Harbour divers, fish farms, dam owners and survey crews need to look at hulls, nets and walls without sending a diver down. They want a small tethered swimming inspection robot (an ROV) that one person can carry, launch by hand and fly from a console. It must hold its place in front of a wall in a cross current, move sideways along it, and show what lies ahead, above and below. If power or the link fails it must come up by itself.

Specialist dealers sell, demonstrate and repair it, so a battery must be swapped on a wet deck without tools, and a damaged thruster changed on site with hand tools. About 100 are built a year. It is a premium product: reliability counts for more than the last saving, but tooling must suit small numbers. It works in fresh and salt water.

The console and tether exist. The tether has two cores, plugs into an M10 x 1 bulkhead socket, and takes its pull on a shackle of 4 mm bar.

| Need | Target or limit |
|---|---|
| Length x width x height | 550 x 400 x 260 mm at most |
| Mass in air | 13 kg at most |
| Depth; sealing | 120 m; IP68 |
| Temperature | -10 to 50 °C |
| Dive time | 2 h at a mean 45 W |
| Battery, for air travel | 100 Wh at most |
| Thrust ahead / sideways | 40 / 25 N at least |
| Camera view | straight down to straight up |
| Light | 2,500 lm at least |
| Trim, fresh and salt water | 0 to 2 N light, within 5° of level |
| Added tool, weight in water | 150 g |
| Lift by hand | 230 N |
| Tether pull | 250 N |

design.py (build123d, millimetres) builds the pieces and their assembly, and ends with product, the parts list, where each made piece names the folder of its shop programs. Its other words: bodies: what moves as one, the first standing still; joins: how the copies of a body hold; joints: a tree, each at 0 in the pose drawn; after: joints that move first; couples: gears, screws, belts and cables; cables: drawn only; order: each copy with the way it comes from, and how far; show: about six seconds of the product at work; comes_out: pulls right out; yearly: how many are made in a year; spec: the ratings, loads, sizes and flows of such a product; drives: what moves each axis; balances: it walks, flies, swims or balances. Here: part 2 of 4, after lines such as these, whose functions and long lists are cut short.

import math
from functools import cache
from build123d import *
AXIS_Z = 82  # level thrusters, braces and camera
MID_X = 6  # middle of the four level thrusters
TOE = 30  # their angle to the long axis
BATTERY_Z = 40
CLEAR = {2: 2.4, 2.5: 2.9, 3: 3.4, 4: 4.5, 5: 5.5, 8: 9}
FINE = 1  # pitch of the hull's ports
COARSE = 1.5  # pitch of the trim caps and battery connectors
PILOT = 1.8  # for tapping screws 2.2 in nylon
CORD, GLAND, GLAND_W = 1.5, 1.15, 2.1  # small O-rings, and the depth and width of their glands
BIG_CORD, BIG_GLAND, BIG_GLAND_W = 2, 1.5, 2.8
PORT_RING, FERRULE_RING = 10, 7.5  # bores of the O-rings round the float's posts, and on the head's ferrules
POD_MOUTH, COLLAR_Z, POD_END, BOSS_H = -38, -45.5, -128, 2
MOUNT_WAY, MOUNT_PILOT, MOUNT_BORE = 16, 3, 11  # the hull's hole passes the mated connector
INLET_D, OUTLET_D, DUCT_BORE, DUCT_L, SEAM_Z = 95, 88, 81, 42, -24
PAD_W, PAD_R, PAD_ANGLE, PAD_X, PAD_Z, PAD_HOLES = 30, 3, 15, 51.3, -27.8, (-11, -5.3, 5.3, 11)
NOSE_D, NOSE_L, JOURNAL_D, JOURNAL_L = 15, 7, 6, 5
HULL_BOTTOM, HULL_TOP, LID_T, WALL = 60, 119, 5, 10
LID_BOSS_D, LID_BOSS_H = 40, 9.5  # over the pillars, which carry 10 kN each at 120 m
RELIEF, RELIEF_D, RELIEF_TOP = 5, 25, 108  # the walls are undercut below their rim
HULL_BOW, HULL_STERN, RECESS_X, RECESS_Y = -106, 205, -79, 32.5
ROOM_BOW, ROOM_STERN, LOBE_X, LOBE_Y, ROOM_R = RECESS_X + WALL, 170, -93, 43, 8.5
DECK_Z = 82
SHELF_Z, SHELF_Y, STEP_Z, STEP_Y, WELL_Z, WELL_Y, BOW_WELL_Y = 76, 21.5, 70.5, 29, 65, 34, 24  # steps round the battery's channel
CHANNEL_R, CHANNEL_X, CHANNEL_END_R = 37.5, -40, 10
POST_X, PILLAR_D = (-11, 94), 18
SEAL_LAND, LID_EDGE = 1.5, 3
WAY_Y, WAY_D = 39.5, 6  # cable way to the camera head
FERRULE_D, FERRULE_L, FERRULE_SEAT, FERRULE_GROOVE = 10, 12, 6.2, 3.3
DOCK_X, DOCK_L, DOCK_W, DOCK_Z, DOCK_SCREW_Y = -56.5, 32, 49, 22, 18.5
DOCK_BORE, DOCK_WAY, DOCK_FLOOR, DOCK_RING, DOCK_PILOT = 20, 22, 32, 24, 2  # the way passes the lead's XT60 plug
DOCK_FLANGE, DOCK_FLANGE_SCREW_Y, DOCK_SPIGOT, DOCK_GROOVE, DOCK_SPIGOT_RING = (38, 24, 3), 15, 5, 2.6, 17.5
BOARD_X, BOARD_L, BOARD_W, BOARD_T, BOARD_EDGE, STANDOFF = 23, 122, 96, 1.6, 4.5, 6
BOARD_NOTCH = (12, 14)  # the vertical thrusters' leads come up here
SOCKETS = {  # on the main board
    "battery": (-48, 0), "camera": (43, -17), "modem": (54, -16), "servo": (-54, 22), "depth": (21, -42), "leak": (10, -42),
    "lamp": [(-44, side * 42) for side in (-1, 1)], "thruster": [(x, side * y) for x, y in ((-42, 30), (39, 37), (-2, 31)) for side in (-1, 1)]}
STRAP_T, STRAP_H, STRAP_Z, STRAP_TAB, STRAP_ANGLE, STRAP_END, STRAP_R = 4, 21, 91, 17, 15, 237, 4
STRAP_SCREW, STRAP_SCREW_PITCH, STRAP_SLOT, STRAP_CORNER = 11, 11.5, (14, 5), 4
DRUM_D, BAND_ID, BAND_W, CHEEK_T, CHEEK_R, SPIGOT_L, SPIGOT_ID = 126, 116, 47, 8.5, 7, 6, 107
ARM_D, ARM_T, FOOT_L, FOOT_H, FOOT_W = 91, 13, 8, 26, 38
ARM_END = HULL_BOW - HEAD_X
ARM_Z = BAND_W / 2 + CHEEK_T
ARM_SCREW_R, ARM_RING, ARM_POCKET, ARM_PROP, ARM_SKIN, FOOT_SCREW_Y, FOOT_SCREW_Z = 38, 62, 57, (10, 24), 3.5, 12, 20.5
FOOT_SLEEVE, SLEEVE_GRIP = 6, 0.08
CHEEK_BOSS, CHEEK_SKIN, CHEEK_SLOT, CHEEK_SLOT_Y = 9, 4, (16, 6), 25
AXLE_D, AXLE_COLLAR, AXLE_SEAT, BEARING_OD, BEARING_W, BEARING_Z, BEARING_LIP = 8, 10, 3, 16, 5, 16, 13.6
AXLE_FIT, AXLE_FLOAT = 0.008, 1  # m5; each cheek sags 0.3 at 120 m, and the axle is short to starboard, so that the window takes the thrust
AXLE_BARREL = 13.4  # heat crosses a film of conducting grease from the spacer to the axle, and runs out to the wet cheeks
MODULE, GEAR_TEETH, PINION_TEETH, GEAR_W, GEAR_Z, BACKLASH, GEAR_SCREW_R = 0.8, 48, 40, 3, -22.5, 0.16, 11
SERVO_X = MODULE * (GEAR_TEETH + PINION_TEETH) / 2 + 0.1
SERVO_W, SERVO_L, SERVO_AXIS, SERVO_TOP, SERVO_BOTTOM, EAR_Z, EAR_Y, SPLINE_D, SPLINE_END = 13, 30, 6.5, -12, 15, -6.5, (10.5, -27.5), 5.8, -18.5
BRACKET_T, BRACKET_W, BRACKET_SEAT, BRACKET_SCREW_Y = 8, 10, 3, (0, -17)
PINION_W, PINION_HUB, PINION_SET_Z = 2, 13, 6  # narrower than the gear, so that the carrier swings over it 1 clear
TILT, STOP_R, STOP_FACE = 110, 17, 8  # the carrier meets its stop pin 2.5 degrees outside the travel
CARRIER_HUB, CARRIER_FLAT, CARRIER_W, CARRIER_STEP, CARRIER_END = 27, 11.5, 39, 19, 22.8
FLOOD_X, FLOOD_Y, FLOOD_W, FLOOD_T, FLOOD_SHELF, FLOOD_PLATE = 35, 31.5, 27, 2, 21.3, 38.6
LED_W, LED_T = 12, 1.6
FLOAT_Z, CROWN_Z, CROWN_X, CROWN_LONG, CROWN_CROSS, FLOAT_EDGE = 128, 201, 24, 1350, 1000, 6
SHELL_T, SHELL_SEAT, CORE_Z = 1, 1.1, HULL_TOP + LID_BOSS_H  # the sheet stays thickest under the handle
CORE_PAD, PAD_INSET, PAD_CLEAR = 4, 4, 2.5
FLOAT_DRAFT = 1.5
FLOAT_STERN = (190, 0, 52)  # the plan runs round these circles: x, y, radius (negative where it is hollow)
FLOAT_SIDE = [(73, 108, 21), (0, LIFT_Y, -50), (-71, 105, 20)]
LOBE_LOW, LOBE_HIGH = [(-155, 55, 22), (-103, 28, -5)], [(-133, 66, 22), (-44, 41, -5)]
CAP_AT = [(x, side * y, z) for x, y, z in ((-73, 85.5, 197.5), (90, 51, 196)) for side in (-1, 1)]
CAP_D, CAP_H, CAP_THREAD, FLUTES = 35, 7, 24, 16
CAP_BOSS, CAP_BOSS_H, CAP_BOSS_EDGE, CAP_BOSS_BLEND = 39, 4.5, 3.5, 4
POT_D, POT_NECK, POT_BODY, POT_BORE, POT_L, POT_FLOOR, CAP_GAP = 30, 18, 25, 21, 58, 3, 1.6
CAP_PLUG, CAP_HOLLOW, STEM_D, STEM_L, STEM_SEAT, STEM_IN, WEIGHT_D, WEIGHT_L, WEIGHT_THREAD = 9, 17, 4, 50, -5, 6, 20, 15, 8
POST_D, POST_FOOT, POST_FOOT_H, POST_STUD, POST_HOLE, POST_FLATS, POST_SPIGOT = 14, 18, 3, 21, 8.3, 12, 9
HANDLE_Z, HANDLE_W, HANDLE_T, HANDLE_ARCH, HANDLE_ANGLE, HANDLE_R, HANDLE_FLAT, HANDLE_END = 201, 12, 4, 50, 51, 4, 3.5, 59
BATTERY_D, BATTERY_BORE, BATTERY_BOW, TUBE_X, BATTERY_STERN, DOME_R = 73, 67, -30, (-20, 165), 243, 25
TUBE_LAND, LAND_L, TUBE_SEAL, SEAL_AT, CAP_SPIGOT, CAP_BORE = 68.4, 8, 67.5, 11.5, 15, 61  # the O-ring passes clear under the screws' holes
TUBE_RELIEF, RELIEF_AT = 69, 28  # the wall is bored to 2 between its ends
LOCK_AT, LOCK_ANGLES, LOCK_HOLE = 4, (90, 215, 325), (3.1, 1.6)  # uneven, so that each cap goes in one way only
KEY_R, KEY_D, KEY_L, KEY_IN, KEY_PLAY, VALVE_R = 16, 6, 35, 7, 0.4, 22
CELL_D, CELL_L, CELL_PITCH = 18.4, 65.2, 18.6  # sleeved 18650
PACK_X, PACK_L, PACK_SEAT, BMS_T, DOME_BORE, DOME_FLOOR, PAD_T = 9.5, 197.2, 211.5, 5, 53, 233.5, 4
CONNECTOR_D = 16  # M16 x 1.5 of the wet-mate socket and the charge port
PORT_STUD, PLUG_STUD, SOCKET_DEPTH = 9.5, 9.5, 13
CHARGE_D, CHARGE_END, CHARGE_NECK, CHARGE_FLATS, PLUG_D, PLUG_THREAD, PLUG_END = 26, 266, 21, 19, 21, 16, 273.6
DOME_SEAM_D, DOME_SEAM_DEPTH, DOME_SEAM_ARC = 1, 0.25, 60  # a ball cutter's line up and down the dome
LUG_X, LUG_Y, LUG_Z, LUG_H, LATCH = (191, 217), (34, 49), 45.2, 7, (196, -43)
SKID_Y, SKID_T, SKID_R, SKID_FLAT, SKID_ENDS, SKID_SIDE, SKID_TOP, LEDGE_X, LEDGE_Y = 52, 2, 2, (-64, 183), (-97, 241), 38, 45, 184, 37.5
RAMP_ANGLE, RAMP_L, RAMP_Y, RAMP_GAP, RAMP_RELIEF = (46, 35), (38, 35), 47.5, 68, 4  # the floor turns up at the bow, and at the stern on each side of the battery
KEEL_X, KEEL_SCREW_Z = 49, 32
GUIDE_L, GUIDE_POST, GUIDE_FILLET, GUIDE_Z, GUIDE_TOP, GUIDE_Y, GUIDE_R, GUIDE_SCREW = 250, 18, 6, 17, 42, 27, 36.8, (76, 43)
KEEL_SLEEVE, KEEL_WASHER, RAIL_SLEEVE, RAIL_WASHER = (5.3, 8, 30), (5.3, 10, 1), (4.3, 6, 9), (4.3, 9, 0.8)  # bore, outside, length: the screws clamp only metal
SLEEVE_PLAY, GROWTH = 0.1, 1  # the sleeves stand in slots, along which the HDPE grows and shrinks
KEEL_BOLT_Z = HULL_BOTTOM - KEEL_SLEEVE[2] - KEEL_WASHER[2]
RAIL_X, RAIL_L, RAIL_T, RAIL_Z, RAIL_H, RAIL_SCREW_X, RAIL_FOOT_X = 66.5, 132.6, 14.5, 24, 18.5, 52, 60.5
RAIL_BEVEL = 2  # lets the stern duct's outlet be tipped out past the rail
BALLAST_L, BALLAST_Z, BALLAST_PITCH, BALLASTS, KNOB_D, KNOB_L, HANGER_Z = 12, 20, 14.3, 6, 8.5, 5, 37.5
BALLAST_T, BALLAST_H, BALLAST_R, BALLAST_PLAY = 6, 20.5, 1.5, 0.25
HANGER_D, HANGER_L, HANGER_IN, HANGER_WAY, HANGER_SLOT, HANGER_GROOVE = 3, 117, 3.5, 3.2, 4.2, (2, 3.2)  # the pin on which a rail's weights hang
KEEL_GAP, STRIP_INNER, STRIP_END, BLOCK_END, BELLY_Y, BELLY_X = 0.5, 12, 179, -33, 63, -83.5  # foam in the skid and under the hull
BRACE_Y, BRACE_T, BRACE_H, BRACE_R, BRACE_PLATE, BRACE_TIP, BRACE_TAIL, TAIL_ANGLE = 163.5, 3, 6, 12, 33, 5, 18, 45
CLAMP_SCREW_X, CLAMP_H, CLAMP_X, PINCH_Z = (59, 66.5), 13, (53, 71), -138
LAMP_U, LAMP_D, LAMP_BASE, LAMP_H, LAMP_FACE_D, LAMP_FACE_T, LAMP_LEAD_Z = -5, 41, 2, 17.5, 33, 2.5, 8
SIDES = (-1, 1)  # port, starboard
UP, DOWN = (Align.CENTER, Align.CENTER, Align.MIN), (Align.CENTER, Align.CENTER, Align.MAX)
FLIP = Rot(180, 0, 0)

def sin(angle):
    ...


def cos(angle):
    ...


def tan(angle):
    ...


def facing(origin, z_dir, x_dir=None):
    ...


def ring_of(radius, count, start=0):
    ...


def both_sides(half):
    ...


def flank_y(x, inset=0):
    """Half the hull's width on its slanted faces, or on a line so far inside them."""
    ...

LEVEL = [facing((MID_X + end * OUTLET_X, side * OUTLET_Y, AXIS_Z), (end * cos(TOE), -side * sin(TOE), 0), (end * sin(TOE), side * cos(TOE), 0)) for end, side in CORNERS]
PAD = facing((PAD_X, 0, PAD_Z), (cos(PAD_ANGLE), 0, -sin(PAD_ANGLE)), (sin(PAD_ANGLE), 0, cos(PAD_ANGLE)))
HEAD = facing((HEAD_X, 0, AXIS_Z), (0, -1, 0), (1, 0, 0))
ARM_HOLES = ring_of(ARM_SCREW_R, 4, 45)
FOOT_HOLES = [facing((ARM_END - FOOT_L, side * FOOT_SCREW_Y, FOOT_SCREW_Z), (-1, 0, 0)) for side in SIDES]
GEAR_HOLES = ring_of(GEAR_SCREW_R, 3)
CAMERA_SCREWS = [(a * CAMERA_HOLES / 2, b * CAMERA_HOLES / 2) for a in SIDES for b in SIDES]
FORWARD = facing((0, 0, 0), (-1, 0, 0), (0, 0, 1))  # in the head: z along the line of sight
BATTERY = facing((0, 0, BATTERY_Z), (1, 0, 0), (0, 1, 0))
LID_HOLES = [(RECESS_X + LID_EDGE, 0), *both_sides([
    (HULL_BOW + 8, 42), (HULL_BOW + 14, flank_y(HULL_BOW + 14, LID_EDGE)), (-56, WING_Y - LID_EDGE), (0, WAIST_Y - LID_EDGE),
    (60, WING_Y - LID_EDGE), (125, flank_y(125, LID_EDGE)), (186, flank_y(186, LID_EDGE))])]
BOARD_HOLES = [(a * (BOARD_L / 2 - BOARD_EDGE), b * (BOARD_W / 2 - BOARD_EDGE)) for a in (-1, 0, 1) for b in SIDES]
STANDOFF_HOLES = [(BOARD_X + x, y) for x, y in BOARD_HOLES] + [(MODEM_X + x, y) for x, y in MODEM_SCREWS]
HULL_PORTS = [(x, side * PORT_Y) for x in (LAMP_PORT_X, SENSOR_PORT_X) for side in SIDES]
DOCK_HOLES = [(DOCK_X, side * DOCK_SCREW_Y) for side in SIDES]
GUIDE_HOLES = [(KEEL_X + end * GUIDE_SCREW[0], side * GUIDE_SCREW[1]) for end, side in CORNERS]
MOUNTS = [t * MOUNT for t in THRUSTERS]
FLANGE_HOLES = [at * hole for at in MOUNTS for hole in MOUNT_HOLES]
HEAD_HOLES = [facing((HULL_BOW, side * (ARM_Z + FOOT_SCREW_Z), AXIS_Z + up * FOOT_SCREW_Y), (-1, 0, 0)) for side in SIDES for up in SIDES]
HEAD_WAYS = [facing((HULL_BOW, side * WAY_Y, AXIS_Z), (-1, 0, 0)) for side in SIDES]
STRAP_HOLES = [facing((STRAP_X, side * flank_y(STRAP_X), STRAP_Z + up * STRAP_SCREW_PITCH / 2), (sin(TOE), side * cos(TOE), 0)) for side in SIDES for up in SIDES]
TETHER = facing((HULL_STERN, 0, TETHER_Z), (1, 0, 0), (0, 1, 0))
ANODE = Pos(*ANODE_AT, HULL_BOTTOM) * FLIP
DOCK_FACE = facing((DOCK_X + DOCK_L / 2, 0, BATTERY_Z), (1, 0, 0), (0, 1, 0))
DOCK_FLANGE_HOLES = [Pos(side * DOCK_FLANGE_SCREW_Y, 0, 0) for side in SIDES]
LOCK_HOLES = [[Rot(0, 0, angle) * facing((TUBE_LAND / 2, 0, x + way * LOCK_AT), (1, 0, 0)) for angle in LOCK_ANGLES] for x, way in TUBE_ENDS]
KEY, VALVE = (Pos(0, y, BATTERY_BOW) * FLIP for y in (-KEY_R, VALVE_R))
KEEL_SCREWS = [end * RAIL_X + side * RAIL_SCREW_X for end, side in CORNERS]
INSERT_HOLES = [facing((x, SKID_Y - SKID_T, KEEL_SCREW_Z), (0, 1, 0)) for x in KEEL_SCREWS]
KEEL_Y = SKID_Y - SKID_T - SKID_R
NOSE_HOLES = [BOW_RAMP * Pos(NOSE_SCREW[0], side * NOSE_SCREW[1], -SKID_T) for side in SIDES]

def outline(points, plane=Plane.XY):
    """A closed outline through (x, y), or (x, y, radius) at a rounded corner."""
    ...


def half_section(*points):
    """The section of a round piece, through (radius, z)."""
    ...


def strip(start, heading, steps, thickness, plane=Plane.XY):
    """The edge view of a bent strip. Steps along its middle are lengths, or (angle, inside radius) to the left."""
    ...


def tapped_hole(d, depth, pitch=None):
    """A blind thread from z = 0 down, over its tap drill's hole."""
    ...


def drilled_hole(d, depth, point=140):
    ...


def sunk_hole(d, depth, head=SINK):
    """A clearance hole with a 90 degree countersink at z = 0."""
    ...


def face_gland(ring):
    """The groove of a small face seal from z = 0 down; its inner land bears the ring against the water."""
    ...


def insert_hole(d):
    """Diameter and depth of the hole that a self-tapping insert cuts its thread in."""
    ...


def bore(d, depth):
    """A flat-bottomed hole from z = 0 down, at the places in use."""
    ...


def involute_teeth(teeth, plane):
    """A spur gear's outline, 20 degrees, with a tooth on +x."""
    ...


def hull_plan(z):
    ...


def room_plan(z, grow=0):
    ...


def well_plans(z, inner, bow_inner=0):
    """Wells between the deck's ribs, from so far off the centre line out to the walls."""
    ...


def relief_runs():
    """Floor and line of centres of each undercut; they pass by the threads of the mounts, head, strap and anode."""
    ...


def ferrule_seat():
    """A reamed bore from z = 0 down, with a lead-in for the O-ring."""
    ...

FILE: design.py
def make_hull():
    with BuildPart() as hull:
        extrude(hull_plan(HULL_BOTTOM), HULL_TOP - HULL_BOTTOM, (0, 0, 1))
        extrude(room_plan(HULL_TOP, SEAL_LAND + BIG_GLAND_W), BIG_GLAND, (0, 0, -1), mode=Mode.SUBTRACT)
        extrude(room_plan(HULL_TOP, SEAL_LAND), BIG_GLAND, (0, 0, -1))
        extrude(room_plan(DECK_Z), HULL_TOP - DECK_Z, (0, 0, 1), mode=Mode.SUBTRACT)
        for z, *inner in ((SHELF_Z, SHELF_Y), (STEP_Z, STEP_Y, BOW_WELL_Y), (WELL_Z, WELL_Y, BOW_WELL_Y)):
            for well in well_plans(z, *inner):
                extrude(well, DECK_Z - z, (0, 0, 1), mode=Mode.SUBTRACT)
        for z, line in relief_runs():
            with BuildSketch(Plane.XY.offset(z)):
                for a, b in zip(line, line[1:]):
                    SlotCenterPoint((Vector(*a) + Vector(*b)) / 2, b, RELIEF_D)
            extrude(amount=RELIEF_TOP - z, mode=Mode.SUBTRACT)
        with Locations(*[(x, 0, DECK_Z) for x in POST_X]):  # pillars carry the lid against the water
            Cylinder(PILLAR_D / 2, HULL_TOP - DECK_Z, align=UP)
        channel = outline([(CHANNEL_X, BATTERY_Z), (HULL_STERN + 1, BATTERY_Z), (HULL_STERN + 1, BATTERY_Z - CHANNEL_R), (CHANNEL_X, BATTERY_Z - CHANNEL_R, CHANNEL_END_R)], Plane.XZ)
        revolve(channel, Axis((0, 0, BATTERY_Z), (1, 0, 0)), mode=Mode.SUBTRACT)
        with Locations(*HEAD_HOLES):
            add(tapped_hole(4, 9.2), mode=Mode.SUBTRACT)
        with Locations(*STRAP_HOLES, ANODE):
            add(tapped_hole(4, 7.1), mode=Mode.SUBTRACT)
        with Locations(*[at * Pos(0, 0, 0.5) for at in FLANGE_HOLES]):
            add(tapped_hole(4, 7.3), mode=Mode.SUBTRACT)
        with Locations(*[(x, 0, HULL_TOP) for x in POST_X]):
            add(tapped_hole(8, 14), mode=Mode.SUBTRACT)
        with Locations(*[(x, y, HULL_TOP) for x, y in LID_HOLES], *[(x, y, DECK_Z) for x, y in STANDOFF_HOLES]):
            add(tapped_hole(3, 7), mode=Mode.SUBTRACT)
        with Locations(*[Pos(x, y, HULL_BOTTOM) * FLIP for x, y in DOCK_HOLES + GUIDE_HOLES]):
            add(tapped_hole(5, 11.5), mode=Mode.SUBTRACT)
        with Locations(*[(x, y, WELL_Z) for x, y in HULL_PORTS]):
            bore(8, WELL_Z - HULL_BOTTOM)
        with Locations((DOCK_X, 0, DECK_Z)):
            bore(DOCK_RING, DECK_Z - HULL_BOTTOM)
        with Locations(*MOUNTS):
            bore(MOUNT_WAY, WALL + 1)
        with Locations(*HEAD_WAYS):
            add(ferrule_seat(), mode=Mode.SUBTRACT)
            bore(WAY_D, ROOM_BOW - HULL_BOW + 4)
        with Locations(TETHER):
            bore(10, 10)
            bore(10 - FINE, HULL_STERN - ROOM_STERN + 1)
    return hull.part


def make_hull_lid():
    with BuildPart() as lid:
        extrude(hull_plan(0), LID_T, (0, 0, 1))
        with Locations(*LID_HOLES):
            Hole(CLEAR[3] / 2)
        with Locations(*[(x, 0, LID_BOSS_H) for x in POST_X]):
            Cylinder(LID_BOSS_D / 2, LID_BOSS_H, align=DOWN)
            bore(POST_HOLE, LID_BOSS_H)
            add(face_gland(PORT_RING), mode=Mode.SUBTRACT)
    return lid.part


def make_battery_dock():
    corners = [(DOCK_X + DOCK_L / 2 - 2, DOCK_FLANGE[0] / 2 - 1, 2), (DOCK_X, DOCK_SCREW_Y, DOCK_W / 2 - DOCK_SCREW_Y), (DOCK_X - DOCK_L / 2 + 6, 5, 6)]
    with BuildPart() as dock:
        extrude(belt_plan(both_sides(corners), 0, DOCK_Z), HULL_BOTTOM - DOCK_Z, (0, 0, 1))
        with Locations((DOCK_X, 0, HULL_BOTTOM)):
            add(face_gland(DOCK_RING - 0.1), mode=Mode.SUBTRACT)
            Cylinder(DOCK_RING / 2 - 0.05, DOCK_PILOT, align=UP)
        with Locations((DOCK_X, 0, HULL_BOTTOM + DOCK_PILOT)):
            bore(DOCK_WAY, HULL_BOTTOM + DOCK_PILOT - DOCK_FLOOR)
        with Locations(DOCK_FACE):
            bore(DOCK_BORE, DOCK_L / 2)
            Cone(DOCK_BORE / 2, DOCK_BORE / 2 + 0.6, 0.6, align=DOWN, mode=Mode.SUBTRACT)
            with Locations(*DOCK_FLANGE_HOLES):
                add(tapped_hole(3, 7), mode=Mode.SUBTRACT)
        with BuildSketch(Plane.XY.offset(DOCK_Z)):  # the battery seats only with its key in this slot
            SlotCenterPoint((DOCK_X + DOCK_L / 2, 0), (BATTERY_BOW + KEY_IN - KEY_L, 0), KEY_D + KEY_PLAY)
        extrude(amount=BATTERY_Z - KEY_R + KEY_D / 2 + KEY_PLAY - DOCK_Z, mode=Mode.SUBTRACT)
        with Locations(*[Pos(x, y, DOCK_Z) * FLIP for x, y in DOCK_HOLES]):
            CounterBoreHole(CLEAR[5] / 2, 4.75, KEEL_BOLT_Z - DOCK_Z)
    return dock.part


def strap_steps():
    """Half the tether strap, from its tab's end to the middle of its tail."""
    turn, corner = TOE - STRAP_ANGLE, 90 - STRAP_ANGLE
    start = Vector(HULL_STERN - STRAP_TAB * cos(TOE), -flank_y(HULL_STERN - STRAP_TAB * cos(TOE))) + Vector(sin(TOE), -cos(TOE)) * STRAP_T / 2
    knee = start + Vector(cos(TOE), sin(TOE)) * (STRAP_TAB + 1)
    leg = (STRAP_END + STRAP_T / 2 - knee.X) / cos(STRAP_ANGLE)
    cut_back = [(STRAP_R + STRAP_T / 2) * tan(angle / 2) for angle in (turn, corner)]
    return start, [STRAP_TAB + 1 - cut_back[0], (-turn, STRAP_R), leg - sum(cut_back), (corner, STRAP_R), -knee.Y - leg * sin(STRAP_ANGLE) - cut_back[1]]


def make_tether_strap():
    start, half = strap_steps()
    with BuildPart() as strap:
        extrude(strip(start, TOE, [*half[:-1], 2 * half[-1], *half[-2::-1]], STRAP_T, Plane.XY.offset(STRAP_Z)), STRAP_H / 2, both=True)
        fillet(strap.edges().filter_by(Plane.XY).sort_by(Axis.X)[:4], STRAP_CORNER)
        with Locations(*[at * Pos(0, 0, STRAP_T) for at in STRAP_HOLES]):
            bore(CLEAR[4], STRAP_T)
        with BuildSketch(Plane.YZ.offset(STRAP_END)):
            with Locations((0, STRAP_Z)):
                SlotOverall(*STRAP_SLOT, rotation=90)
        extrude(amount=STRAP_T, mode=Mode.SUBTRACT)
    return strap.part


def make_main_board():
    with BuildPart() as board:
        with BuildSketch():
            RectangleRounded(BOARD_L, BOARD_W, 3)
            with Locations(*BOARD_HOLES):
                Circle(1.6, mode=Mode.SUBTRACT)
            with Locations((POST_X[0] - BOARD_X, 0)):
                Circle(PILLAR_D / 2 + 1, mode=Mode.SUBTRACT)
            with Locations(SOCKETS["battery"]), GridLocations(0, 7.2, 1, 2):  # XT60PW pins
                Circle(1.35, mode=Mode.SUBTRACT)
            with Locations(*[(-BOARD_X, side * BOARD_W / 2) for side in SIDES]):
                SlotOverall(2 * BOARD_NOTCH[1], BOARD_NOTCH[0], rotation=90, mode=Mode.SUBTRACT)
        extrude(amount=BOARD_T)
    return board.part


# ---- Camera head
def make_camera_window():
    half = BAND_W / 2
    with BuildPart() as band:
        revolve(half_section(*[(r, side * z) for side, points in zip(SIDES, (1, -1)) for r, z in
                               [(BAND_ID / 2, half - 1.5), (BAND_ID / 2 + 0.5, half), (DRUM_D / 2 - 0.5, half), (DRUM_D / 2, half - 0.5)][::points]]))
    return band.part


def make_camera_cheek():
    """z = 0 is the face that the window lies against."""
    spigot, groove, middle = BAND_ID / 2 - 0.1, BAND_ID / 2 - BIG_GLAND, -SPIGOT_L / 2 - 0.3
    hub = belt_plan([(*at, CHEEK_BOSS / 2) for at in (*ARM_HOLES, *[(SERVO_X, y) for y in BRACKET_SCREW_Y[::-1]])], 0, 0)
    with BuildPart() as cheek:
        revolve(half_section((0, 0), (SPIGOT_ID / 2, 0), (SPIGOT_ID / 2, -SPIGOT_L), (spigot - 0.3, -SPIGOT_L), (spigot, 0.3 - SPIGOT_L), (spigot, middle - BIG_GLAND_W / 2),
                             (groove, middle - BIG_GLAND_W / 2), (groove, middle + BIG_GLAND_W / 2), (spigot, middle + BIG_GLAND_W / 2), (spigot, 0),
                             (DRUM_D / 2, 0), (DRUM_D / 2, CHEEK_T, CHEEK_R), (0, CHEEK_T)))
        with Locations((0, 0, CHEEK_T)):
            add(sunk_hole(4, CHEEK_T), mode=Mode.SUBTRACT)
        with Locations(FLIP):
            bore(AXLE_D + 0.05, AXLE_SEAT)
        with BuildSketch():  # the middle, which bends most and has the slots, keeps its full thickness: 140 MPa at 120 m
            Circle(SPIGOT_ID / 2)
            add(hub, mode=Mode.SUBTRACT)
        extrude(amount=CHEEK_T - CHEEK_SKIN, mode=Mode.SUBTRACT)
        with BuildSketch():
            with Locations(*[(0, side * CHEEK_SLOT_Y) for side in SIDES]):
                SlotOverall(*CHEEK_SLOT)
        extrude(amount=CHEEK_T, mode=Mode.SUBTRACT)
        with Locations(*[(x, y, CHEEK_T) for x, y in ARM_HOLES], *[Pos(SERVO_X, y, 0) * FLIP for y in BRACKET_SCREW_Y]):
            add(tapped_hole(3, 5.8), mode=Mode.SUBTRACT)
        with Locations(Pos(STOP_R, 0, 0) * FLIP):
            add(drilled_hole(2.97, 5), mode=Mode.SUBTRACT)
    return cheek.part


def make_head_arm():
    with BuildPart() as arm:
        with BuildSketch():
            Circle(ARM_D / 2)
            with Locations((ARM_END, 0)):
                Rectangle(ARM_D, ARM_D, align=(Align.MIN, Align.CENTER), mode=Mode.SUBTRACT)
        extrude(amount=ARM_T)
        with BuildSketch():
            with Locations((ARM_END - FOOT_L / 2, 0)):
                RectangleRounded(FOOT_L, FOOT_W, 1)
        extrude(amount=FOOT_H)
        with BuildSketch():
            Circle(ARM_RING / 2 + BIG_CORD / 2 + BIG_GLAND_W / 2)
            Circle(ARM_RING / 2 + BIG_CORD / 2 - BIG_GLAND_W / 2, mode=Mode.SUBTRACT)
        extrude(amount=BIG_GLAND, mode=Mode.SUBTRACT)
        with Locations(*[(x, y, ARM_T) for x, y in ARM_HOLES]):
            add(sunk_hole(3, ARM_T), mode=Mode.SUBTRACT)
        with Locations(*FOOT_HOLES):
            bore(FOOT_SLEEVE - SLEEVE_GRIP, FOOT_L)
        with BuildSketch():  # the head's leads turn here from the cheek toward the hull, round a ring that props the skin
            Circle(ARM_POCKET / 2)
            Circle(ARM_PROP[1] / 2, mode=Mode.SUBTRACT)
            Circle(ARM_PROP[0] / 2)
        extrude(amount=ARM_T - ARM_SKIN, mode=Mode.SUBTRACT)
        with Locations(facing((ARM_END, 0, WAY_Y - ARM_Z), (1, 0, 0))):
            add(drilled_hole(WAY_D, ARM_END - ARM_POCKET / 2 + 1), mode=Mode.SUBTRACT)
            add(ferrule_seat(), mode=Mode.SUBTRACT)
    return arm.part


def make_head_ferrule():
    """Places an arm on the hull, bushes the lead, and seals in both bores, however the foot creeps or is pried."""
    r, groove, end = FERRULE_D / 2 - 0.05, FERRULE_D / 2 - GLAND, FERRULE_L / 2
    half = [(WAY_D / 2, end), (r - 0.4, end), (r, end - 0.4), (r, FERRULE_GROOVE + GLAND_W / 2), (groove, FERRULE_GROOVE + GLAND_W / 2), (groove, FERRULE_GROOVE - GLAND_W / 2), (r, FERRULE_GROOVE - GLAND_W / 2)]
    with BuildPart() as ferrule:
        revolve(half_section(*both_sides(half)))
    return ferrule.part


def make_tilt_axle():
    port, r = BAND_W / 2 + AXLE_SEAT, (AXLE_D + AXLE_FIT) / 2
    half = lambda end: [(0, end), (r - 0.4, end), (r, end - 0.4), (r, BEARING_Z), (AXLE_COLLAR / 2, BEARING_Z), (AXLE_COLLAR / 2, BEARING_Z - 0.5), (AXLE_BARREL / 2, BEARING_Z - 1)]
    with BuildPart() as axle:
        revolve(half_section(*half(port), *[(x, -z) for x, z in reversed(half(port - AXLE_FLOAT))]))
        with Locations(Pos(0, 0, port), FLIP * Pos(0, 0, port - AXLE_FLOAT)):
            add(tapped_hole(4, 8), mode=Mode.SUBTRACT)
    return axle.part


def make_camera_carrier():
    low, corner = GEAR_Z + GEAR_W, CARRIER_W / 2 - 2
    with BuildPart() as carrier:
        extrude(belt_plan([(0, 0, CARRIER_HUB / 2), *both_sides([(-4, corner, 2), (2 - CARRIER_FLAT, corner, 2)])], 0, low), CARRIER_END - low, (0, 0, 1))
        with BuildSketch(Plane.XY.offset(CARRIER_STEP)) as step:  # the stop pin swings in this step
            with Locations((-STOP_FACE, 0)):
                Rectangle(CARRIER_W, 2 * CARRIER_W, align=(Align.MIN, Align.CENTER))
            Circle(CARRIER_HUB / 2 - 0.5, mode=Mode.SUBTRACT)
            fillet(step.vertices().sort_by_distance((0, 0, 0))[:3].filter_by(lambda corner: corner.X < 0), 1.8)
        extrude(amount=CARRIER_END - CARRIER_STEP, mode=Mode.SUBTRACT)
        revolve(half_section((0, low), (BEARING_OD / 2 + 0.3, low), (BEARING_OD / 2, low + 0.3), (BEARING_OD / 2, BEARING_Z + BEARING_W), (BEARING_LIP / 2, BEARING_Z + BEARING_W),
                             (BEARING_LIP / 2, CARRIER_END), (0, CARRIER_END)), mode=Mode.SUBTRACT)
        with Locations(*[FORWARD * Pos(x, y, CARRIER_FLAT) for x, y in CAMERA_SCREWS]):
            add(tapped_hole(2, 6.6), mode=Mode.SUBTRACT)
        with Locations(*[Pos(x, y, low) * FLIP for x, y in GEAR_HOLES]):
            add(tapped_hole(2.5, 5.8), mode=Mode.SUBTRACT)
    return carrier.part


def make_bearing_spacer():
    with BuildPart() as spacer:
        Cylinder(BEARING_OD / 2 - 0.05, 2 * BEARING_Z)
        Hole(BEARING_LIP / 2)
    return spacer.part


def flood_steps():
    """The flood bracket from under the camera up to the LED."""
    return [FLOOD_PLATE / 2 + FLOOD_SHELF - FLOOD_T, (90, FLOOD_T), FLOOD_X - CARRIER_FLAT - 4 * FLOOD_T, (-90, FLOOD_T), FLOOD_Y + LED_W / 2 - FLOOD_SHELF - 2 * FLOOD_T]


def make_flood_bracket():
    """Lies under the camera and leads the LED's heat to the carrier."""
    with BuildPart() as bracket:
        extrude(strip((-CARRIER_FLAT - FLOOD_T / 2, -FLOOD_PLATE / 2), 90, flood_steps(), FLOOD_T), FLOOD_W / 2, both=True)
        with BuildSketch(Plane(FORWARD).offset(CARRIER_FLAT)):
            RectangleRounded(FLOOD_PLATE, FLOOD_PLATE, 2)
        extrude(amount=FLOOD_T)
        with Locations(*[FORWARD * Pos(x, y, CARRIER_FLAT + FLOOD_T) for x, y in CAMERA_SCREWS]):
            bore(CLEAR[2], FLOOD_T)
    return bracket.part


def make_tilt_gear():
    """Centred on the starboard bearing, whose outer ring it shuts in."""
    with BuildPart() as gear:
        extrude(involute_teeth(GEAR_TEETH, Plane.XY), GEAR_W, (0, 0, 1))
        with Locations((0, 0, GEAR_W)):
            CounterBoreHole(BEARING_LIP / 2, BEARING_OD / 2 + 0.025, BEARING_Z + BEARING_W + GEAR_Z + GEAR_W + 0.1)
        with Locations(*[Pos(x, y, 0) * FLIP for x, y in GEAR_HOLES]):
            add(sunk_hole(2.5, GEAR_W), mode=Mode.SUBTRACT)
    return gear.part


def make_tilt_pinion():
    top = SPLINE_END - GEAR_Z + 4
    with BuildPart() as pinion:
        extrude(involute_teeth(PINION_TEETH, Plane.XY), PINION_W, (0, 0, 1))
        Cylinder(PINION_HUB / 2, top, align=UP)
        with Locations((0, 0, top)):
            bore(SPLINE_D + 0.05, 4)
        with Locations(FLIP):
            CounterBoreHole(CLEAR[2.5] / 2, 2.5, 2.5)
        with Locations(facing((PINION_HUB / 2, 0, PINION_SET_Z), (1, 0, 0))):
            bore(2.5, PINION_HUB / 2 - 2)
    return pinion.part


def make_servo_bracket():
    with BuildPart() as bracket:
        with BuildSketch(Plane.XY.offset(BAND_W / 2)):
            with Locations((0, sum(EAR_Y) / 2)):
                SlotCenterToCenter(EAR_Y[0] - EAR_Y[1], BRACKET_W, rotation=90)
        extrude(amount=-BRACKET_T)
        with Locations(*[Pos(0, y, BAND_W / 2 - BRACKET_T) * FLIP for y in BRACKET_SCREW_Y]):
            CounterBoreHole(CLEAR[3] / 2, 3.1, BRACKET_T - BRACKET_SEAT)
        with Locations(*[Pos(0, y, EAR_Z) * FLIP for y in EAR_Y]):
            Cylinder(3.5, BAND_W / 2 - EAR_Z, align=DOWN)
            bore(PILOT, 9)
    return bracket.part


# ---- Float
def belt_plan(circles, inset, z):
    """An outline stretched round circles (x, y, radius), anticlockwise; a negative radius is a hollow."""
    wheels = [(Vector(x, y), r - inset) for x, y, r in circles]
    normals = []
    for (a, ra), (b, rb) in zip(wheels, wheels[1:] + wheels[:1]):
        normals.append((b - a).normalized().rotate(Axis.Z, -math.degrees(math.acos((ra - rb) / (b - a).length))))
    with BuildSketch(Plane.XY.offset(z)) as sketch:
        with BuildLine():
            for k, (centre, r) in enumerate(wheels):
                before, after, (following, next_r) = normals[k - 1], normals[k], wheels[(k + 1) % len(wheels)]
                TangentArc(centre + before * r, centre + after * r, tangent=before.rotate(Axis.Z, 90))
                Line(centre + after * r, following + after * next_r)
        make_face()
    return sketch.sketch


def float_plan(inset, z):
    """The bow's lobes and the ramp between them lean aft as they rise."""
    share = (z - FLOAT_Z) / (CROWN_Z + 1 - FLOAT_Z)
    lobe = []
    for (x0, y0, r), (x1, y1, _) in zip(LOBE_LOW, LOBE_HIGH):
        slant = math.hypot(1, (x1 - x0) / (CROWN_Z + 1 - FLOAT_Z))
        lobe.append((x0 + share * (x1 - x0) + inset * (slant - 1), y0 + share * (y1 - y0), r))
    return belt_plan([FLOAT_STERN, *both_sides(FLOAT_SIDE + lobe)], inset + (z - FLOAT_Z) * tan(FLOAT_DRAFT), z)


def cap_boss(inset):
    """Under a forward cap, from z = 0 down: rounded at its edge, and blended into the float's shoulder."""
    r, foot = CAP_BOSS / 2 - 0.8 * inset, 0.3 * inset - CAP_BOSS_H
    with BuildPart() as boss:
        revolve(half_section((0, 0), (r, 0, CAP_BOSS_EDGE - inset), (r + 1.3, foot, CAP_BOSS_BLEND + inset), (r + 7.3, foot - 3), (0, foot - 3)))
    return boss.part

@cache
def float_body(inset):
    """The float's skin, or what lies so far inside it."""
    with BuildPart() as body:
        loft([float_plan(inset, z) for z in (FLOAT_Z, CROWN_Z + 1)], ruled=True)
        with BuildPart(mode=Mode.PRIVATE) as sky:
            with BuildSketch(Plane.YZ.offset(CROWN_X)):
                with Locations((0, CROWN_Z)):
                    Rectangle(320, 80)
                with Locations((0, CROWN_Z - CROWN_CROSS)):
                    Circle(CROWN_CROSS - inset, mode=Mode.SUBTRACT)
            crown_axis = Axis((CROWN_X, 0, CROWN_Z - CROWN_LONG), (0, 1, 0))
            revolve(axis=crown_axis, revolution_arc=24)
        add(sky.part.rotate(crown_axis, -12), mode=Mode.SUBTRACT)
        fillet(body.faces().sort_by(Axis.Z)[-1].edges(), FLOAT_EDGE - inset)
        seats = [(x, y, z - inset) for x, y, z in CAP_AT]
        with Locations(*seats[:2]):
            add(cap_boss(inset))
        with Locations(*seats[2:]):  # the after caps sink into the crown
            Cone(CAP_BOSS / 2 + inset / 2, CAP_BOSS / 2 + 6 + inset / 2, 6, align=UP, mode=Mode.SUBTRACT)
        with Locations(*[(x, 0, HANDLE_Z - SHELL_SEAT + SHELL_T - inset) for x in POST_X]):
            Cone(16 - 0.4 * inset, 11 - 0.4 * inset, 5, align=DOWN)
    return body.part


def make_float_shell():
    with BuildPart() as shell:
        add(float_body(0))
        add(float_body(SHELL_T), mode=Mode.SUBTRACT)
        with Locations(*CAP_AT):
            Hole((POT_D + 0.5) / 2)
        with Locations(*[(x, 0) for x in POST_X]):
            Hole((POST_SPIGOT + 0.5) / 2)
    return shell.part


def make_float_core():
    with BuildPart() as pad:  # reaches down round the lid's screws, clear of the ducts, their outlets' way off, and the head's arms
        extrude(float_plan(PAD_INSET, CORE_Z), CORE_PAD, (0, 0, -1))
        with Locations(*LEVEL):
            Cylinder(INLET_D / 2 + PAD_CLEAR, 2 * (DUCT_L + PAD_CLEAR), mode=Mode.SUBTRACT)
        with Locations(HEAD):
            Cylinder(ARM_D / 2 + PAD_CLEAR, 2 * (ARM_Z + ARM_T + PAD_CLEAR), mode=Mode.SUBTRACT)
    with BuildPart() as core:
        add(float_body(SHELL_T))
        split(bisect_by=Plane.XY.offset(CORE_Z))
        add(pad.part)
        with Locations(*[(x, y, CORE_Z) for x, y in LID_HOLES]):
            bore(9, CORE_PAD)
        with Locations(*[(x, 0, CORE_Z) for x in POST_X]):
            bore(LID_BOSS_D + 2, CORE_PAD)
            Cylinder(POST_FOOT / 2 + 0.5, POST_FOOT_H + 0.5, align=UP, mode=Mode.SUBTRACT)
        with Locations(*CAP_AT):
            bore(POT_D + 0.2, POT_NECK)
            bore(POT_BODY + 0.2, POT_L + 0.2)
        with Locations(*[(x, 0) for x in POST_X]):
            Hole(POST_D / 2 + 0.2)
    return core.part


def make_float_post():
    """Clamps the lid to its pillar; the handle is screwed down on its spigot, and the shell lies on its shoulder."""
    top, r = HANDLE_Z - CORE_Z, POST_D / 2
    with BuildPart() as post:
        revolve(half_section((0, -POST_STUD), (3.2, -POST_STUD), (4, 0.8 - POST_STUD), (4, 0), (POST_FOOT / 2, 0), (POST_FOOT / 2, POST_FOOT_H), (r, POST_FOOT_H),
                             (r, top - SHELL_SEAT - 0.5), (r - 0.5, top - SHELL_SEAT), (POST_SPIGOT / 2, top - SHELL_SEAT), (POST_SPIGOT / 2, top), (0, top)))
        with Locations(*[(side * (POST_FLATS / 2 + 2), 0, top) for side in SIDES]):
            Box(4, POST_D, 10, align=DOWN, mode=Mode.SUBTRACT)
        with Locations((0, 0, top)):
            add(tapped_hole(5, 14.5), mode=Mode.SUBTRACT)
    return post.part


def handle_steps():
    foot = HANDLE_END - (HANDLE_ARCH + HANDLE_R + HANDLE_T) * sin(HANDLE_ANGLE) - HANDLE_FLAT * cos(HANDLE_ANGLE)
    rise = [foot, (HANDLE_ANGLE, HANDLE_R), HANDLE_FLAT]
    return [*rise, (-2 * HANDLE_ANGLE, HANDLE_ARCH), *rise[::-1]]


def make_handle():
    with BuildPart() as handle:
        extrude(strip((-HANDLE_END, HANDLE_T / 2), 0, handle_steps(), HANDLE_T, Plane.XZ), HANDLE_W / 2, both=True)
        with Locations(*[(x - sum(POST_X) / 2, 0, HANDLE_T) for x in POST_X]):
            bore(CLEAR[5], HANDLE_T)
    return handle.part


def make_trim_pot():
    """Stays dry: the cap's washer seals on its rim."""
    with BuildPart() as pot:
        revolve(half_section((0, -POT_L), (POT_BODY / 2 - 0.5, -POT_L), (POT_BODY / 2, 0.5 - POT_L), (POT_BODY / 2, -POT_NECK), (POT_D / 2, -POT_NECK), (POT_D / 2, 0), (CAP_THREAD / 2, 0), (CAP_THREAD / 2, -11.5),
                             (CAP_THREAD / 2 - COARSE / 2, -11.5), (CAP_THREAD / 2 - COARSE / 2, -15.5), (POT_BORE / 2, -15.5), (POT_BORE / 2, POT_FLOOR - POT_L), (0, POT_FLOOR - POT_L)))
    return pot.part


def make_trim_weight():
    """Spins on to the stem under a cap, and comes out with it."""
    with BuildPart() as weight:
        Cylinder(WEIGHT_D / 2, WEIGHT_L, align=DOWN)
        chamfer(weight.edges().filter_by(GeomType.CIRCLE), 0.5)
        with Locations(Pos(0, 0, -WEIGHT_L) * FLIP):
            bore(STEM_D, WEIGHT_L)
            add(drilled_hole(CLEAR[STEM_D], WEIGHT_L - WEIGHT_THREAD), mode=Mode.SUBTRACT)
    return weight.part


def make_trim_cap():
    r, thread = CAP_D / 2, CAP_THREAD / 2
    with BuildPart() as cap:
        revolve(half_section((0, -CAP_PLUG), (thread - 1, -CAP_PLUG), (thread, 1 - CAP_PLUG), (thread, -2.5), (thread - 1.2, -2.5), (thread - 1.2, CAP_GAP), (r, CAP_GAP), (r, CAP_H - 1), (r - 1, CAP_H), (0, CAP_H)))
        with Locations((0, 0, STEM_SEAT)):
            bore(CAP_HOLLOW, CAP_PLUG)
        with Locations(Pos(0, 0, STEM_SEAT) * FLIP):
            add(tapped_hole(STEM_D, STEM_IN + 1.1), mode=Mode.SUBTRACT)
        with PolarLocations(r + 1.6, FLUTES):
            Cylinder(2.5, CAP_H, align=UP, mode=Mode.SUBTRACT)
    return cap.part


# ---- Battery
def make_battery_tube():
    bow = [(TUBE_RELIEF / 2, RELIEF_AT), (BATTERY_BORE / 2, RELIEF_AT), (BATTERY_BORE / 2, CAP_SPIGOT + 2), (TUBE_SEAL / 2, CAP_SPIGOT + 1),
           (TUBE_SEAL / 2, LAND_L + 1.5), (TUBE_LAND / 2, LAND_L), (TUBE_LAND / 2, 0.8), (TUBE_LAND / 2 + 0.3, 0), (BATTERY_D / 2, 0)]
    with BuildPart() as tube:
        revolve(half_section(*[(r, TUBE_X[0] + z) for r, z in bow], *[(r, TUBE_X[1] - z) for r, z in reversed(bow)]))
        with Locations(*LOCK_HOLES[0], *LOCK_HOLES[1]):
            Cylinder(1.5, BATTERY_D - BATTERY_BORE, mode=Mode.SUBTRACT)
    return tube.part


def cap_spigot(shoulder, way):
    """A battery cap from its shoulder to the mouth of its bore. It is pushed in straight, so that its leads don't twist."""
    land, seal, groove = TUBE_LAND / 2 - 0.04, TUBE_SEAL / 2 - 0.04, TUBE_SEAL / 2 - GLAND
    near, far = SEAL_AT - GLAND_W / 2, SEAL_AT + GLAND_W / 2
    points = [(land, 0), (land, LAND_L - 0.5), (seal, LAND_L), (seal, near), (groove, near), (groove, far), (seal, far), (seal, CAP_SPIGOT - 0.8), (seal - 0.8, CAP_SPIGOT), (CAP_BORE / 2, CAP_SPIGOT)]
    return [(r, shoulder + way * z) for r, z in points]


def make_battery_bow_cap():
    r = BATTERY_D / 2
    with BuildPart() as cap:
        revolve(half_section((CONNECTOR_D / 2, BATTERY_BOW), (r - 2, BATTERY_BOW), (r, BATTERY_BOW + 2), (r, TUBE_X[0]), *cap_spigot(TUBE_X[0], 1), (CAP_BORE / 2, TUBE_X[0]), (CONNECTOR_D / 2, TUBE_X[0])))
        with Locations(*LOCK_HOLES[0]):
            add(drilled_hole(*LOCK_HOLE, 118), mode=Mode.SUBTRACT)
        with Locations(KEY):
            add(drilled_hole(KEY_D - 0.03, KEY_IN), mode=Mode.SUBTRACT)
        with Locations(VALVE):
            bore(8, TUBE_X[0] - BATTERY_BOW)
    return cap.part


def dome_seam(side):
    """The line of the ball's centre, from the charge port up or down over the dome."""
    flat, swing = BATTERY_D / 2 - DOME_R, DOME_R + DOME_SEAM_D / 2 - DOME_SEAM_DEPTH
    return [(0, side * (flat + swing * sin(angle)), BATTERY_STERN - DOME_R + swing * cos(angle)) for angle in (4, DOME_SEAM_ARC / 2, DOME_SEAM_ARC)]


def make_battery_stern_cap():
    r, core = BATTERY_D / 2, CONNECTOR_D / 2
    with BuildPart() as cap:
        revolve(half_section((core, BATTERY_STERN), (r, BATTERY_STERN, DOME_R), (r, TUBE_X[1]), *cap_spigot(TUBE_X[1], -1), (CAP_BORE / 2, PACK_SEAT),
                             (DOME_BORE / 2, PACK_SEAT), (DOME_BORE / 2, DOME_FLOOR), (core, DOME_FLOOR)))
        with Locations((0, 0, BATTERY_STERN)):
            bore(CONNECTOR_D + 2 * GLAND_W, GLAND)
        with Locations(*LOCK_HOLES[1]):
            add(drilled_hole(*LOCK_HOLE, 118), mode=Mode.SUBTRACT)
        with Locations((-LUG_Y[0] - 2, 0, sum(LUG_X) / 2)):
            Box(4, BATTERY_D, LUG_X[1] - LUG_X[0] + 0.4, mode=Mode.SUBTRACT)
        for side in SIDES:
            with BuildLine() as seam:
                ThreePointArc(*dome_seam(side))
            with BuildSketch(Plane(seam.line @ 0, z_dir=seam.line % 0)):
                Circle(DOME_SEAM_D / 2)
            sweep(path=seam.line, mode=Mode.SUBTRACT)
    return cap.part


def make_battery_lug():
    with BuildPart() as lug:
        extrude(outline([(LUG_X[0], -LUG_Y[0]), (LUG_X[0], -LUG_Y[1], 3), (LUG_X[1], -LUG_Y[1], 1), (LUG_X[1], -LUG_Y[0])], Plane.XY.offset(LUG_Z)), LUG_H, (0, 0, 1))
        with Locations((*LATCH, LUG_Z + LUG_H)):
            bore(5.2, LUG_H)
    return lug.part


def make_cell_cup():
    """Holds one end of the pack, in the stern cap's bore or the spacer's socket; z = 0 is the cells' end."""
    with BuildPart() as cup:
        with Locations((0, 0, -2)):
            Cylinder(CAP_BORE / 2 - 0.2, 10, align=UP)
        with BuildSketch():
            with Locations(*ring_of(CELL_PITCH, 6)):
                Circle(CELL_PITCH / 2 + 0.25)
            Circle(CELL_D + 3)
        extrude(amount=8, mode=Mode.SUBTRACT)
        Hole(CELL_D + 3)
    return cup.part


def make_pack_spacer():
    """Stands in the bow cap; its socket takes the forward cell cup."""
    r, seat, collar = CAP_BORE / 2 - 0.3, PACK_X - 2 - TUBE_X[0], BATTERY_BORE / 2 - 0.4
    with BuildPart() as spacer:
        revolve(half_section((r - 2, 0), (r, 0), (r, CAP_SPIGOT + 0.4), (collar, CAP_SPIGOT + 0.4), (collar, seat + 7), (r + 1.1, seat + 7), (r + 0.6, seat + 6), (r + 0.6, seat), (r - 2, seat)))
    return spacer.part


def make_pack_pad():
    with BuildPart() as pad:
        Cylinder(CAP_BORE / 2 - 0.5, PAD_T, align=UP)
        Hole(DOME_BORE / 2)
    return pad.part


def sealed_stud(d, length):
    """Thread, relief, and the plain neck that bears the O-ring, from the tip up to the shoulder at z = 0."""
    r = d / 2
    return [(r - 1, -length), (r, 1 - length), (r, -3.5), (r - 1.1, -3.5), (r - 1.1, -1), (r, -1), (r, 0)]


def make_charge_port():
    r, top, mouth = CHARGE_D / 2, CHARGE_END - BATTERY_STERN, PLUG_THREAD / 2
    with BuildPart() as port:
        revolve(half_section((5, -PORT_STUD), *sealed_stud(CONNECTOR_D, PORT_STUD), (r - 1, 0), (r - 1, 2), (CHARGE_NECK / 2, 2), (CHARGE_NECK / 2, 9), (r - 1, 9), (r, 10), (r, top - 1), (r - 1, top),
                             (mouth + GLAND_W, top), (mouth + GLAND_W, top - GLAND), (mouth, top - GLAND), (mouth, top - PLUG_STUD - 1), (mouth - COARSE / 2, top - PLUG_STUD - 1),
                             (mouth - COARSE / 2, top - SOCKET_DEPTH), (4, top - SOCKET_DEPTH), (4, 2), (5, 2)))
        with Locations(*[(side * (CHARGE_FLATS / 2 + 2), 0, 5.5) for side in SIDES]):
            Box(4, CHARGE_D, 7, mode=Mode.SUBTRACT)
    return port.part


def make_port_plug():
    r, top = PLUG_D / 2, PLUG_END - CHARGE_END
    with BuildPart() as plug:
        revolve(half_section((0, -PLUG_STUD), *sealed_stud(PLUG_THREAD, PLUG_STUD), (r, 0), (r, top - 0.5), (r - 0.5, top), (0, top)))
        with Locations((0, 0, top)):  # two wings for the fingers
            Box(PLUG_D, 12, 4, align=DOWN, mode=Mode.SUBTRACT)
    return plug.part


# ---- Skid, guides and rails
def skid_steps():
    bend = SKID_R + SKID_T
    side = [SKID_Y - bend - LEDGE_Y, (90, SKID_R), SKID_TOP - 2 * bend, (90, SKID_R)]
    return [*side, 2 * (SKID_Y - bend), *side[::-1]]


def ramp_steps(k):
    """The floor's bow or stern end, from where the sides' bends stop: start, heading and steps."""
    end, cut_back = SIDES[k], (SKID_R + SKID_T) * tan(RAMP_ANGLE[k] / 2)
    return (SKID_FLAT[k] - end * RAMP_RELIEF, SKID_T / 2), 90 - 90 * end, [RAMP_RELIEF - cut_back, (end * RAMP_ANGLE[k], SKID_R), RAMP_L[k] - cut_back]


def make_skid():
    with BuildPart() as skid:
        extrude(strip((-LEDGE_Y, SKID_TOP - SKID_T / 2), 180, skid_steps(), SKID_T, Plane.YZ), SKID_ENDS[1], both=True)
        extrude(outline(skid_side(), Plane.XZ), SKID_Y, both=True, mode=Mode.INTERSECT)
        for k in range(2):
            extrude(strip(*ramp_steps(k), SKID_T, Plane.XZ), RAMP_Y, both=True)
        with Locations((SKID_FLAT[1] - RAMP_RELIEF, 0)):
            Box(2 * RAMP_L[1], RAMP_GAP, SKID_SIDE, align=(Align.MIN, Align.CENTER, Align.MIN), mode=Mode.SUBTRACT)
        with BuildSketch(Plane.XZ):
            with Locations(*[(KEEL_X + x, KEEL_SCREW_Z) for x in KEEL_SCREWS]):
                Circle(CLEAR[4] / 2)
        extrude(amount=SKID_Y, both=True, mode=Mode.SUBTRACT)
        with Locations(*[at * FLIP for at in NOSE_HOLES]):
            bore(CLEAR[3], SKID_T + 1)
        with Locations((*LATCH, SKID_TOP)):
            bore(5.5, SKID_T)
    return skid.part


def skid_side():
    (bow, stern), foot = SKID_FLAT, SKID_R + SKID_T + 1
    return [(bow + RAMP_RELIEF, 0), (stern - RAMP_RELIEF, 0), (stern - RAMP_RELIEF, foot), (stern + foot / tan(RAMP_ANGLE[1]), foot), (SKID_ENDS[1], SKID_TOP - foot - 1),
            (SKID_ENDS[1], SKID_TOP), (LEDGE_X, SKID_TOP), (LEDGE_X, SKID_SIDE), (SKID_ENDS[0], SKID_SIDE, 2), (SKID_ENDS[0], SKID_SIDE - 4),
            (bow - foot / tan(RAMP_ANGLE[0]), foot), (bow + RAMP_RELIEF, foot)]


def make_battery_guide():
    """The starboard one, about its middle; turned end for end it is the port one. Two posts reach up to the hull."""
    near, far = (GUIDE_SCREW[0] + side * GUIDE_POST / 2 for side in SIDES)
    half = [(near, GUIDE_TOP, GUIDE_FILLET), (near, HULL_BOTTOM), (far, HULL_BOTTOM), (far, GUIDE_TOP, GUIDE_FILLET), (GUIDE_L / 2, GUIDE_TOP, 2), (GUIDE_L / 2, GUIDE_Z)]
    bolts = [(end * GUIDE_SCREW[0], GUIDE_SCREW[1]) for end in SIDES]
    with BuildPart() as guide:
        extrude(outline([*half, *[(-x, *rest) for x, *rest in reversed(half)]], Plane.XZ.offset(-GUIDE_Y)), SKID_Y - SKID_T - GUIDE_Y, (0, 1, 0))
        with Locations(BATTERY):
            Cylinder(GUIDE_R, GUIDE_L, mode=Mode.SUBTRACT)
        with Locations(*INSERT_HOLES):
            add(drilled_hole(*insert_hole(4)), mode=Mode.SUBTRACT)
        with BuildSketch():
            with Locations(*bolts):
                SlotCenterToCenter(GROWTH, KEEL_SLEEVE[1] + SLEEVE_PLAY)
        extrude(amount=HULL_BOTTOM, mode=Mode.SUBTRACT)
        with Locations(*[(x, y, HULL_BOTTOM - KEEL_SLEEVE[2]) for x, y in bolts]):
            bore(KEEL_WASHER[1] + GROWTH, HULL_BOTTOM)
    return guide.part


def make_belly_float():
    """Lies under the hull and over the guides, round the head's drum, the dock, the forward posts and the battery."""
    reach = GUIDE_POST / 2 + GUIDE_FILLET + KEEL_GAP
    post, end = KEEL_X - GUIDE_SCREW[0], KEEL_X + GUIDE_SCREW[0] - reach
    dock, guide, battery, drum = DOCK_W / 2 + 1, SKID_Y - SKID_T + KEEL_GAP, GUIDE_R + KEEL_GAP, ARM_Z + 2
    with BuildPart() as foam:
        extrude(outline(both_sides([(DOCK_X - DOCK_L / 2 - 1, dock, 16), (post - reach, dock, 2), (post - reach, guide, 4.5), (post + reach, guide, 4.5), (post + reach, battery, 2), (end, battery, 2),
                                    (end, BELLY_Y, 4), (HULL_BOW + 2, BELLY_Y, 8), (HULL_BOW + 2, drum, 4), (BELLY_X, drum, 4.5)]), Plane.XY.offset(HULL_BOTTOM)),
                HULL_BOTTOM - RAIL_Z - RAIL_H - KEEL_GAP, (0, 0, -1))
    return foam.part


def make_keel_block():
    """Lies on the skid's bow ramp, ahead of the guides and the dock, and under them."""
    top, under, back = RAIL_Z + RAIL_H, DOCK_Z - 1 - KEEL_GAP, DOCK_X - DOCK_L / 2 - KEEL_GAP
    nose, heel = SKID_ENDS[0] + 3.5, SKID_FLAT[0] + SKID_T * tan(RAMP_ANGLE[0] / 2)
    with BuildPart() as foam:
        extrude(outline([(nose, top), (nose, SKID_T + (heel - nose) * tan(RAMP_ANGLE[0])), (heel, SKID_T, 2 * SKID_R),
                         (BLOCK_END, SKID_T), (BLOCK_END, under), (back, under), (back, top)], Plane.XZ), KEEL_Y, both=True)
        with BuildSketch(Plane.XY.offset(GUIDE_Z - KEEL_GAP)):
            with Locations(*[(KEEL_X, side * KEEL_Y) for side in SIDES]):
                RectangleRounded(GUIDE_L + 2 * KEEL_GAP, 2 * (KEEL_Y - GUIDE_Y + KEEL_GAP), 3.2)
        extrude(amount=top, mode=Mode.SUBTRACT)
        with Locations(*NOSE_HOLES):
            add(drilled_hole(*insert_hole(3), 118), mode=Mode.SUBTRACT)
    return foam.part


def make_keel_strip():
    """Under a guide and the battery; the starboard one, about its middle."""
    with BuildPart() as foam:
        extrude(outline([(STRIP_INNER, SKID_T), (KEEL_Y, SKID_T), (KEEL_Y, GUIDE_Z - KEEL_GAP), (STRIP_INNER, GUIDE_Z - KEEL_GAP)], Plane.YZ), (STRIP_END - BLOCK_END) / 2 - KEEL_GAP, both=True)
        with Locations(BATTERY):
            Cylinder(GUIDE_R + KEEL_GAP, GUIDE_L, mode=Mode.SUBTRACT)
    return foam.part


RAIL_Y = SKID_Y + RAIL_T / 2
BALLAST_AT = [((k - (BALLASTS - 1) / 2) * BALLAST_PITCH, RAIL_Y) for k in range(BALLASTS)]
BALLAST_ROOF = BALLAST_Z + BALLAST_H + BALLAST_PLAY
BALLAST_EYE = facing((BALLAST_L / 2, 0, HANGER_Z - BALLAST_Z), (1, 0, 0))
RAIL_END_HOLES = [facing((end * RAIL_L / 2, RAIL_Y, HANGER_Z), (end, 0, 0)) for end in SIDES]
RAIL_FOOT_HOLES = [Pos(end * RAIL_FOOT_X, RAIL_Y, RAIL_Z) * FLIP for end in SIDES]
RAIL_HOLES = [facing((end * RAIL_SCREW_X, SKID_Y, KEEL_SCREW_Z), (0, 1, 0), (1, 0, 0)) for end in SIDES]


def make_tool_rail():
    """Alike at both ends; two lie in line on each side. Weights hang in its pockets, and are traded for a tool's weight in water."""
    with BuildPart() as rail:
        with BuildSketch(Plane.XY.offset(RAIL_Z)):
            with Locations((0, RAIL_Y)):
                RectangleRounded(RAIL_L, RAIL_T, 1)
        extrude(amount=RAIL_H)
        split(bisect_by=Plane((0, SKID_Y + RAIL_T - RAIL_BEVEL, RAIL_Z + RAIL_H), z_dir=(0, 1, 1)), keep=Keep.BOTTOM)
        with BuildSketch():
            with Locations(*BALLAST_AT):
                RectangleRounded(BALLAST_L + 2 * BALLAST_PLAY, BALLAST_T + 2 * BALLAST_PLAY, HANGER_SLOT / 2)
            with Locations((0, RAIL_Y)):
                Rectangle((BALLASTS - 1) * BALLAST_PITCH, HANGER_SLOT)
        extrude(amount=BALLAST_ROOF, mode=Mode.SUBTRACT)
        with BuildSketch(*RAIL_HOLES):
            SlotCenterToCenter(GROWTH / 2, RAIL_SLEEVE[1] + SLEEVE_PLAY)
        extrude(amount=RAIL_T, mode=Mode.SUBTRACT)
        with Locations(*[at * Pos(0, 0, RAIL_T) for at in RAIL_HOLES]):
            bore(RAIL_WASHER[1] + GROWTH / 2, RAIL_T - RAIL_SLEEVE[2])
        with Locations(RAIL_END_HOLES[0]):
            bore(HANGER_WAY, RAIL_L)
        with Locations(*RAIL_FOOT_HOLES):
            bore(3, HANGER_Z - RAIL_Z)
    return rail.part


def make_ballast_weight():
    with BuildPart() as weight:
        with BuildSketch():
            RectangleRounded(BALLAST_L, BALLAST_T, BALLAST_R)
        extrude(amount=BALLAST_H)
        with Locations(BALLAST_EYE):
            bore(CLEAR[HANGER_D], BALLAST_L)
    return weight.part


def make_ballast_pin():
    """z = 0 is the rail's end. The foot screw's tip stands in the groove; backed off a turn, it lets the pin be drawn."""
    r, neck = HANGER_D / 2, HANGER_GROOVE[0] / 2
    near, far = (RAIL_FOOT_X - RAIL_L / 2 - side * HANGER_GROOVE[1] / 2 for side in SIDES)
    with BuildPart() as pin:
        revolve(half_section((0, -HANGER_L), (r - 0.7, -HANGER_L), (r, 2 - HANGER_L), (r, far), (neck, far), (neck, near), (r, near), (r, HANGER_IN - 0.3), (r - 0.3, HANGER_IN), (0, HANGER_IN)))
    return pin.part


def make_pin_knob():
    with BuildPart() as knob:
        Cylinder(KNOB_D / 2, KNOB_L, align=UP)
        chamfer(knob.edges().filter_by(GeomType.CIRCLE), 0.4)
        with Locations(FLIP):
            bore(HANGER_D + 0.1, HANGER_IN)
    return knob.part


# ---- Braces and lamps. The brace and its clamps are drawn on the port side, about the thrusters' middle.
BRACE_FRAME = Pos(-MID_X, 0, -AXIS_Z)
BRACE_PADS = [BRACE_FRAME * t * PAD for t in (LEVEL[0], LEVEL[2])]
CLAMP_AXIS = BRACE_FRAME * LEVEL[2]
CLAMP_HOLES = [facing((x, -BRACE_Y, 0), (0, -1, 0)) for x in CLAMP_SCREW_X]
CLAMP_SEAT = CLAMP_AXIS * Pos(0, 0, POD_END - NOSE_L - 0.3)
PINCH_HOLES = [CLAMP_AXIS * Pos(0, 0, PINCH_Z) * Rot(side * 90, 0, 0) for side in SIDES]
BRACES = [Pos(MID_X, 0, AXIS_Z) * Rot(0, 0, turn) for turn in (0, 180)]
CLAMPS = [at * turn for at in BRACES for turn in (Rot(0, 180, 0), Rot(0, 0, 0))]


def brace_steps():
    """Half the brace from its middle aft."""
    slope, pad = TOE - PAD_ANGLE, (BRACE_PADS[1] * Pos(0, 0, BRACE_T / 2)).position
    leg = (BRACE_Y + BRACE_T / 2 + pad.Y) / sin(slope)
    cut_back = (BRACE_R + BRACE_T / 2) * tan(slope / 2)
    return [pad.X - leg * cos(slope) - cut_back, (slope, BRACE_R), leg - cut_back + BRACE_TIP + 0.5, (TAIL_ANGLE, BRACE_R), BRACE_TAIL - 6.5]


def brace_plate(plane=Plane.XY):
    """The plate at each end of the brace, about the pad's row of screws."""
    with BuildSketch(plane) as sketch:
        with Locations((LAMP_U, 0)):
            Circle(BRACE_PLATE / 2)
        with Locations((LAMP_U, 0)):
            Rectangle(BRACE_PLATE, BRACE_PLATE, align=(Align.MIN, Align.CENTER))
        with Locations((BRACE_TIP, 0)):
            Rectangle(BRACE_PLATE, BRACE_PLATE, align=(Align.MIN, Align.CENTER), mode=Mode.SUBTRACT)
        fillet(sketch.vertices().group_by(Axis.X)[-1], 3)
    return sketch.sketch
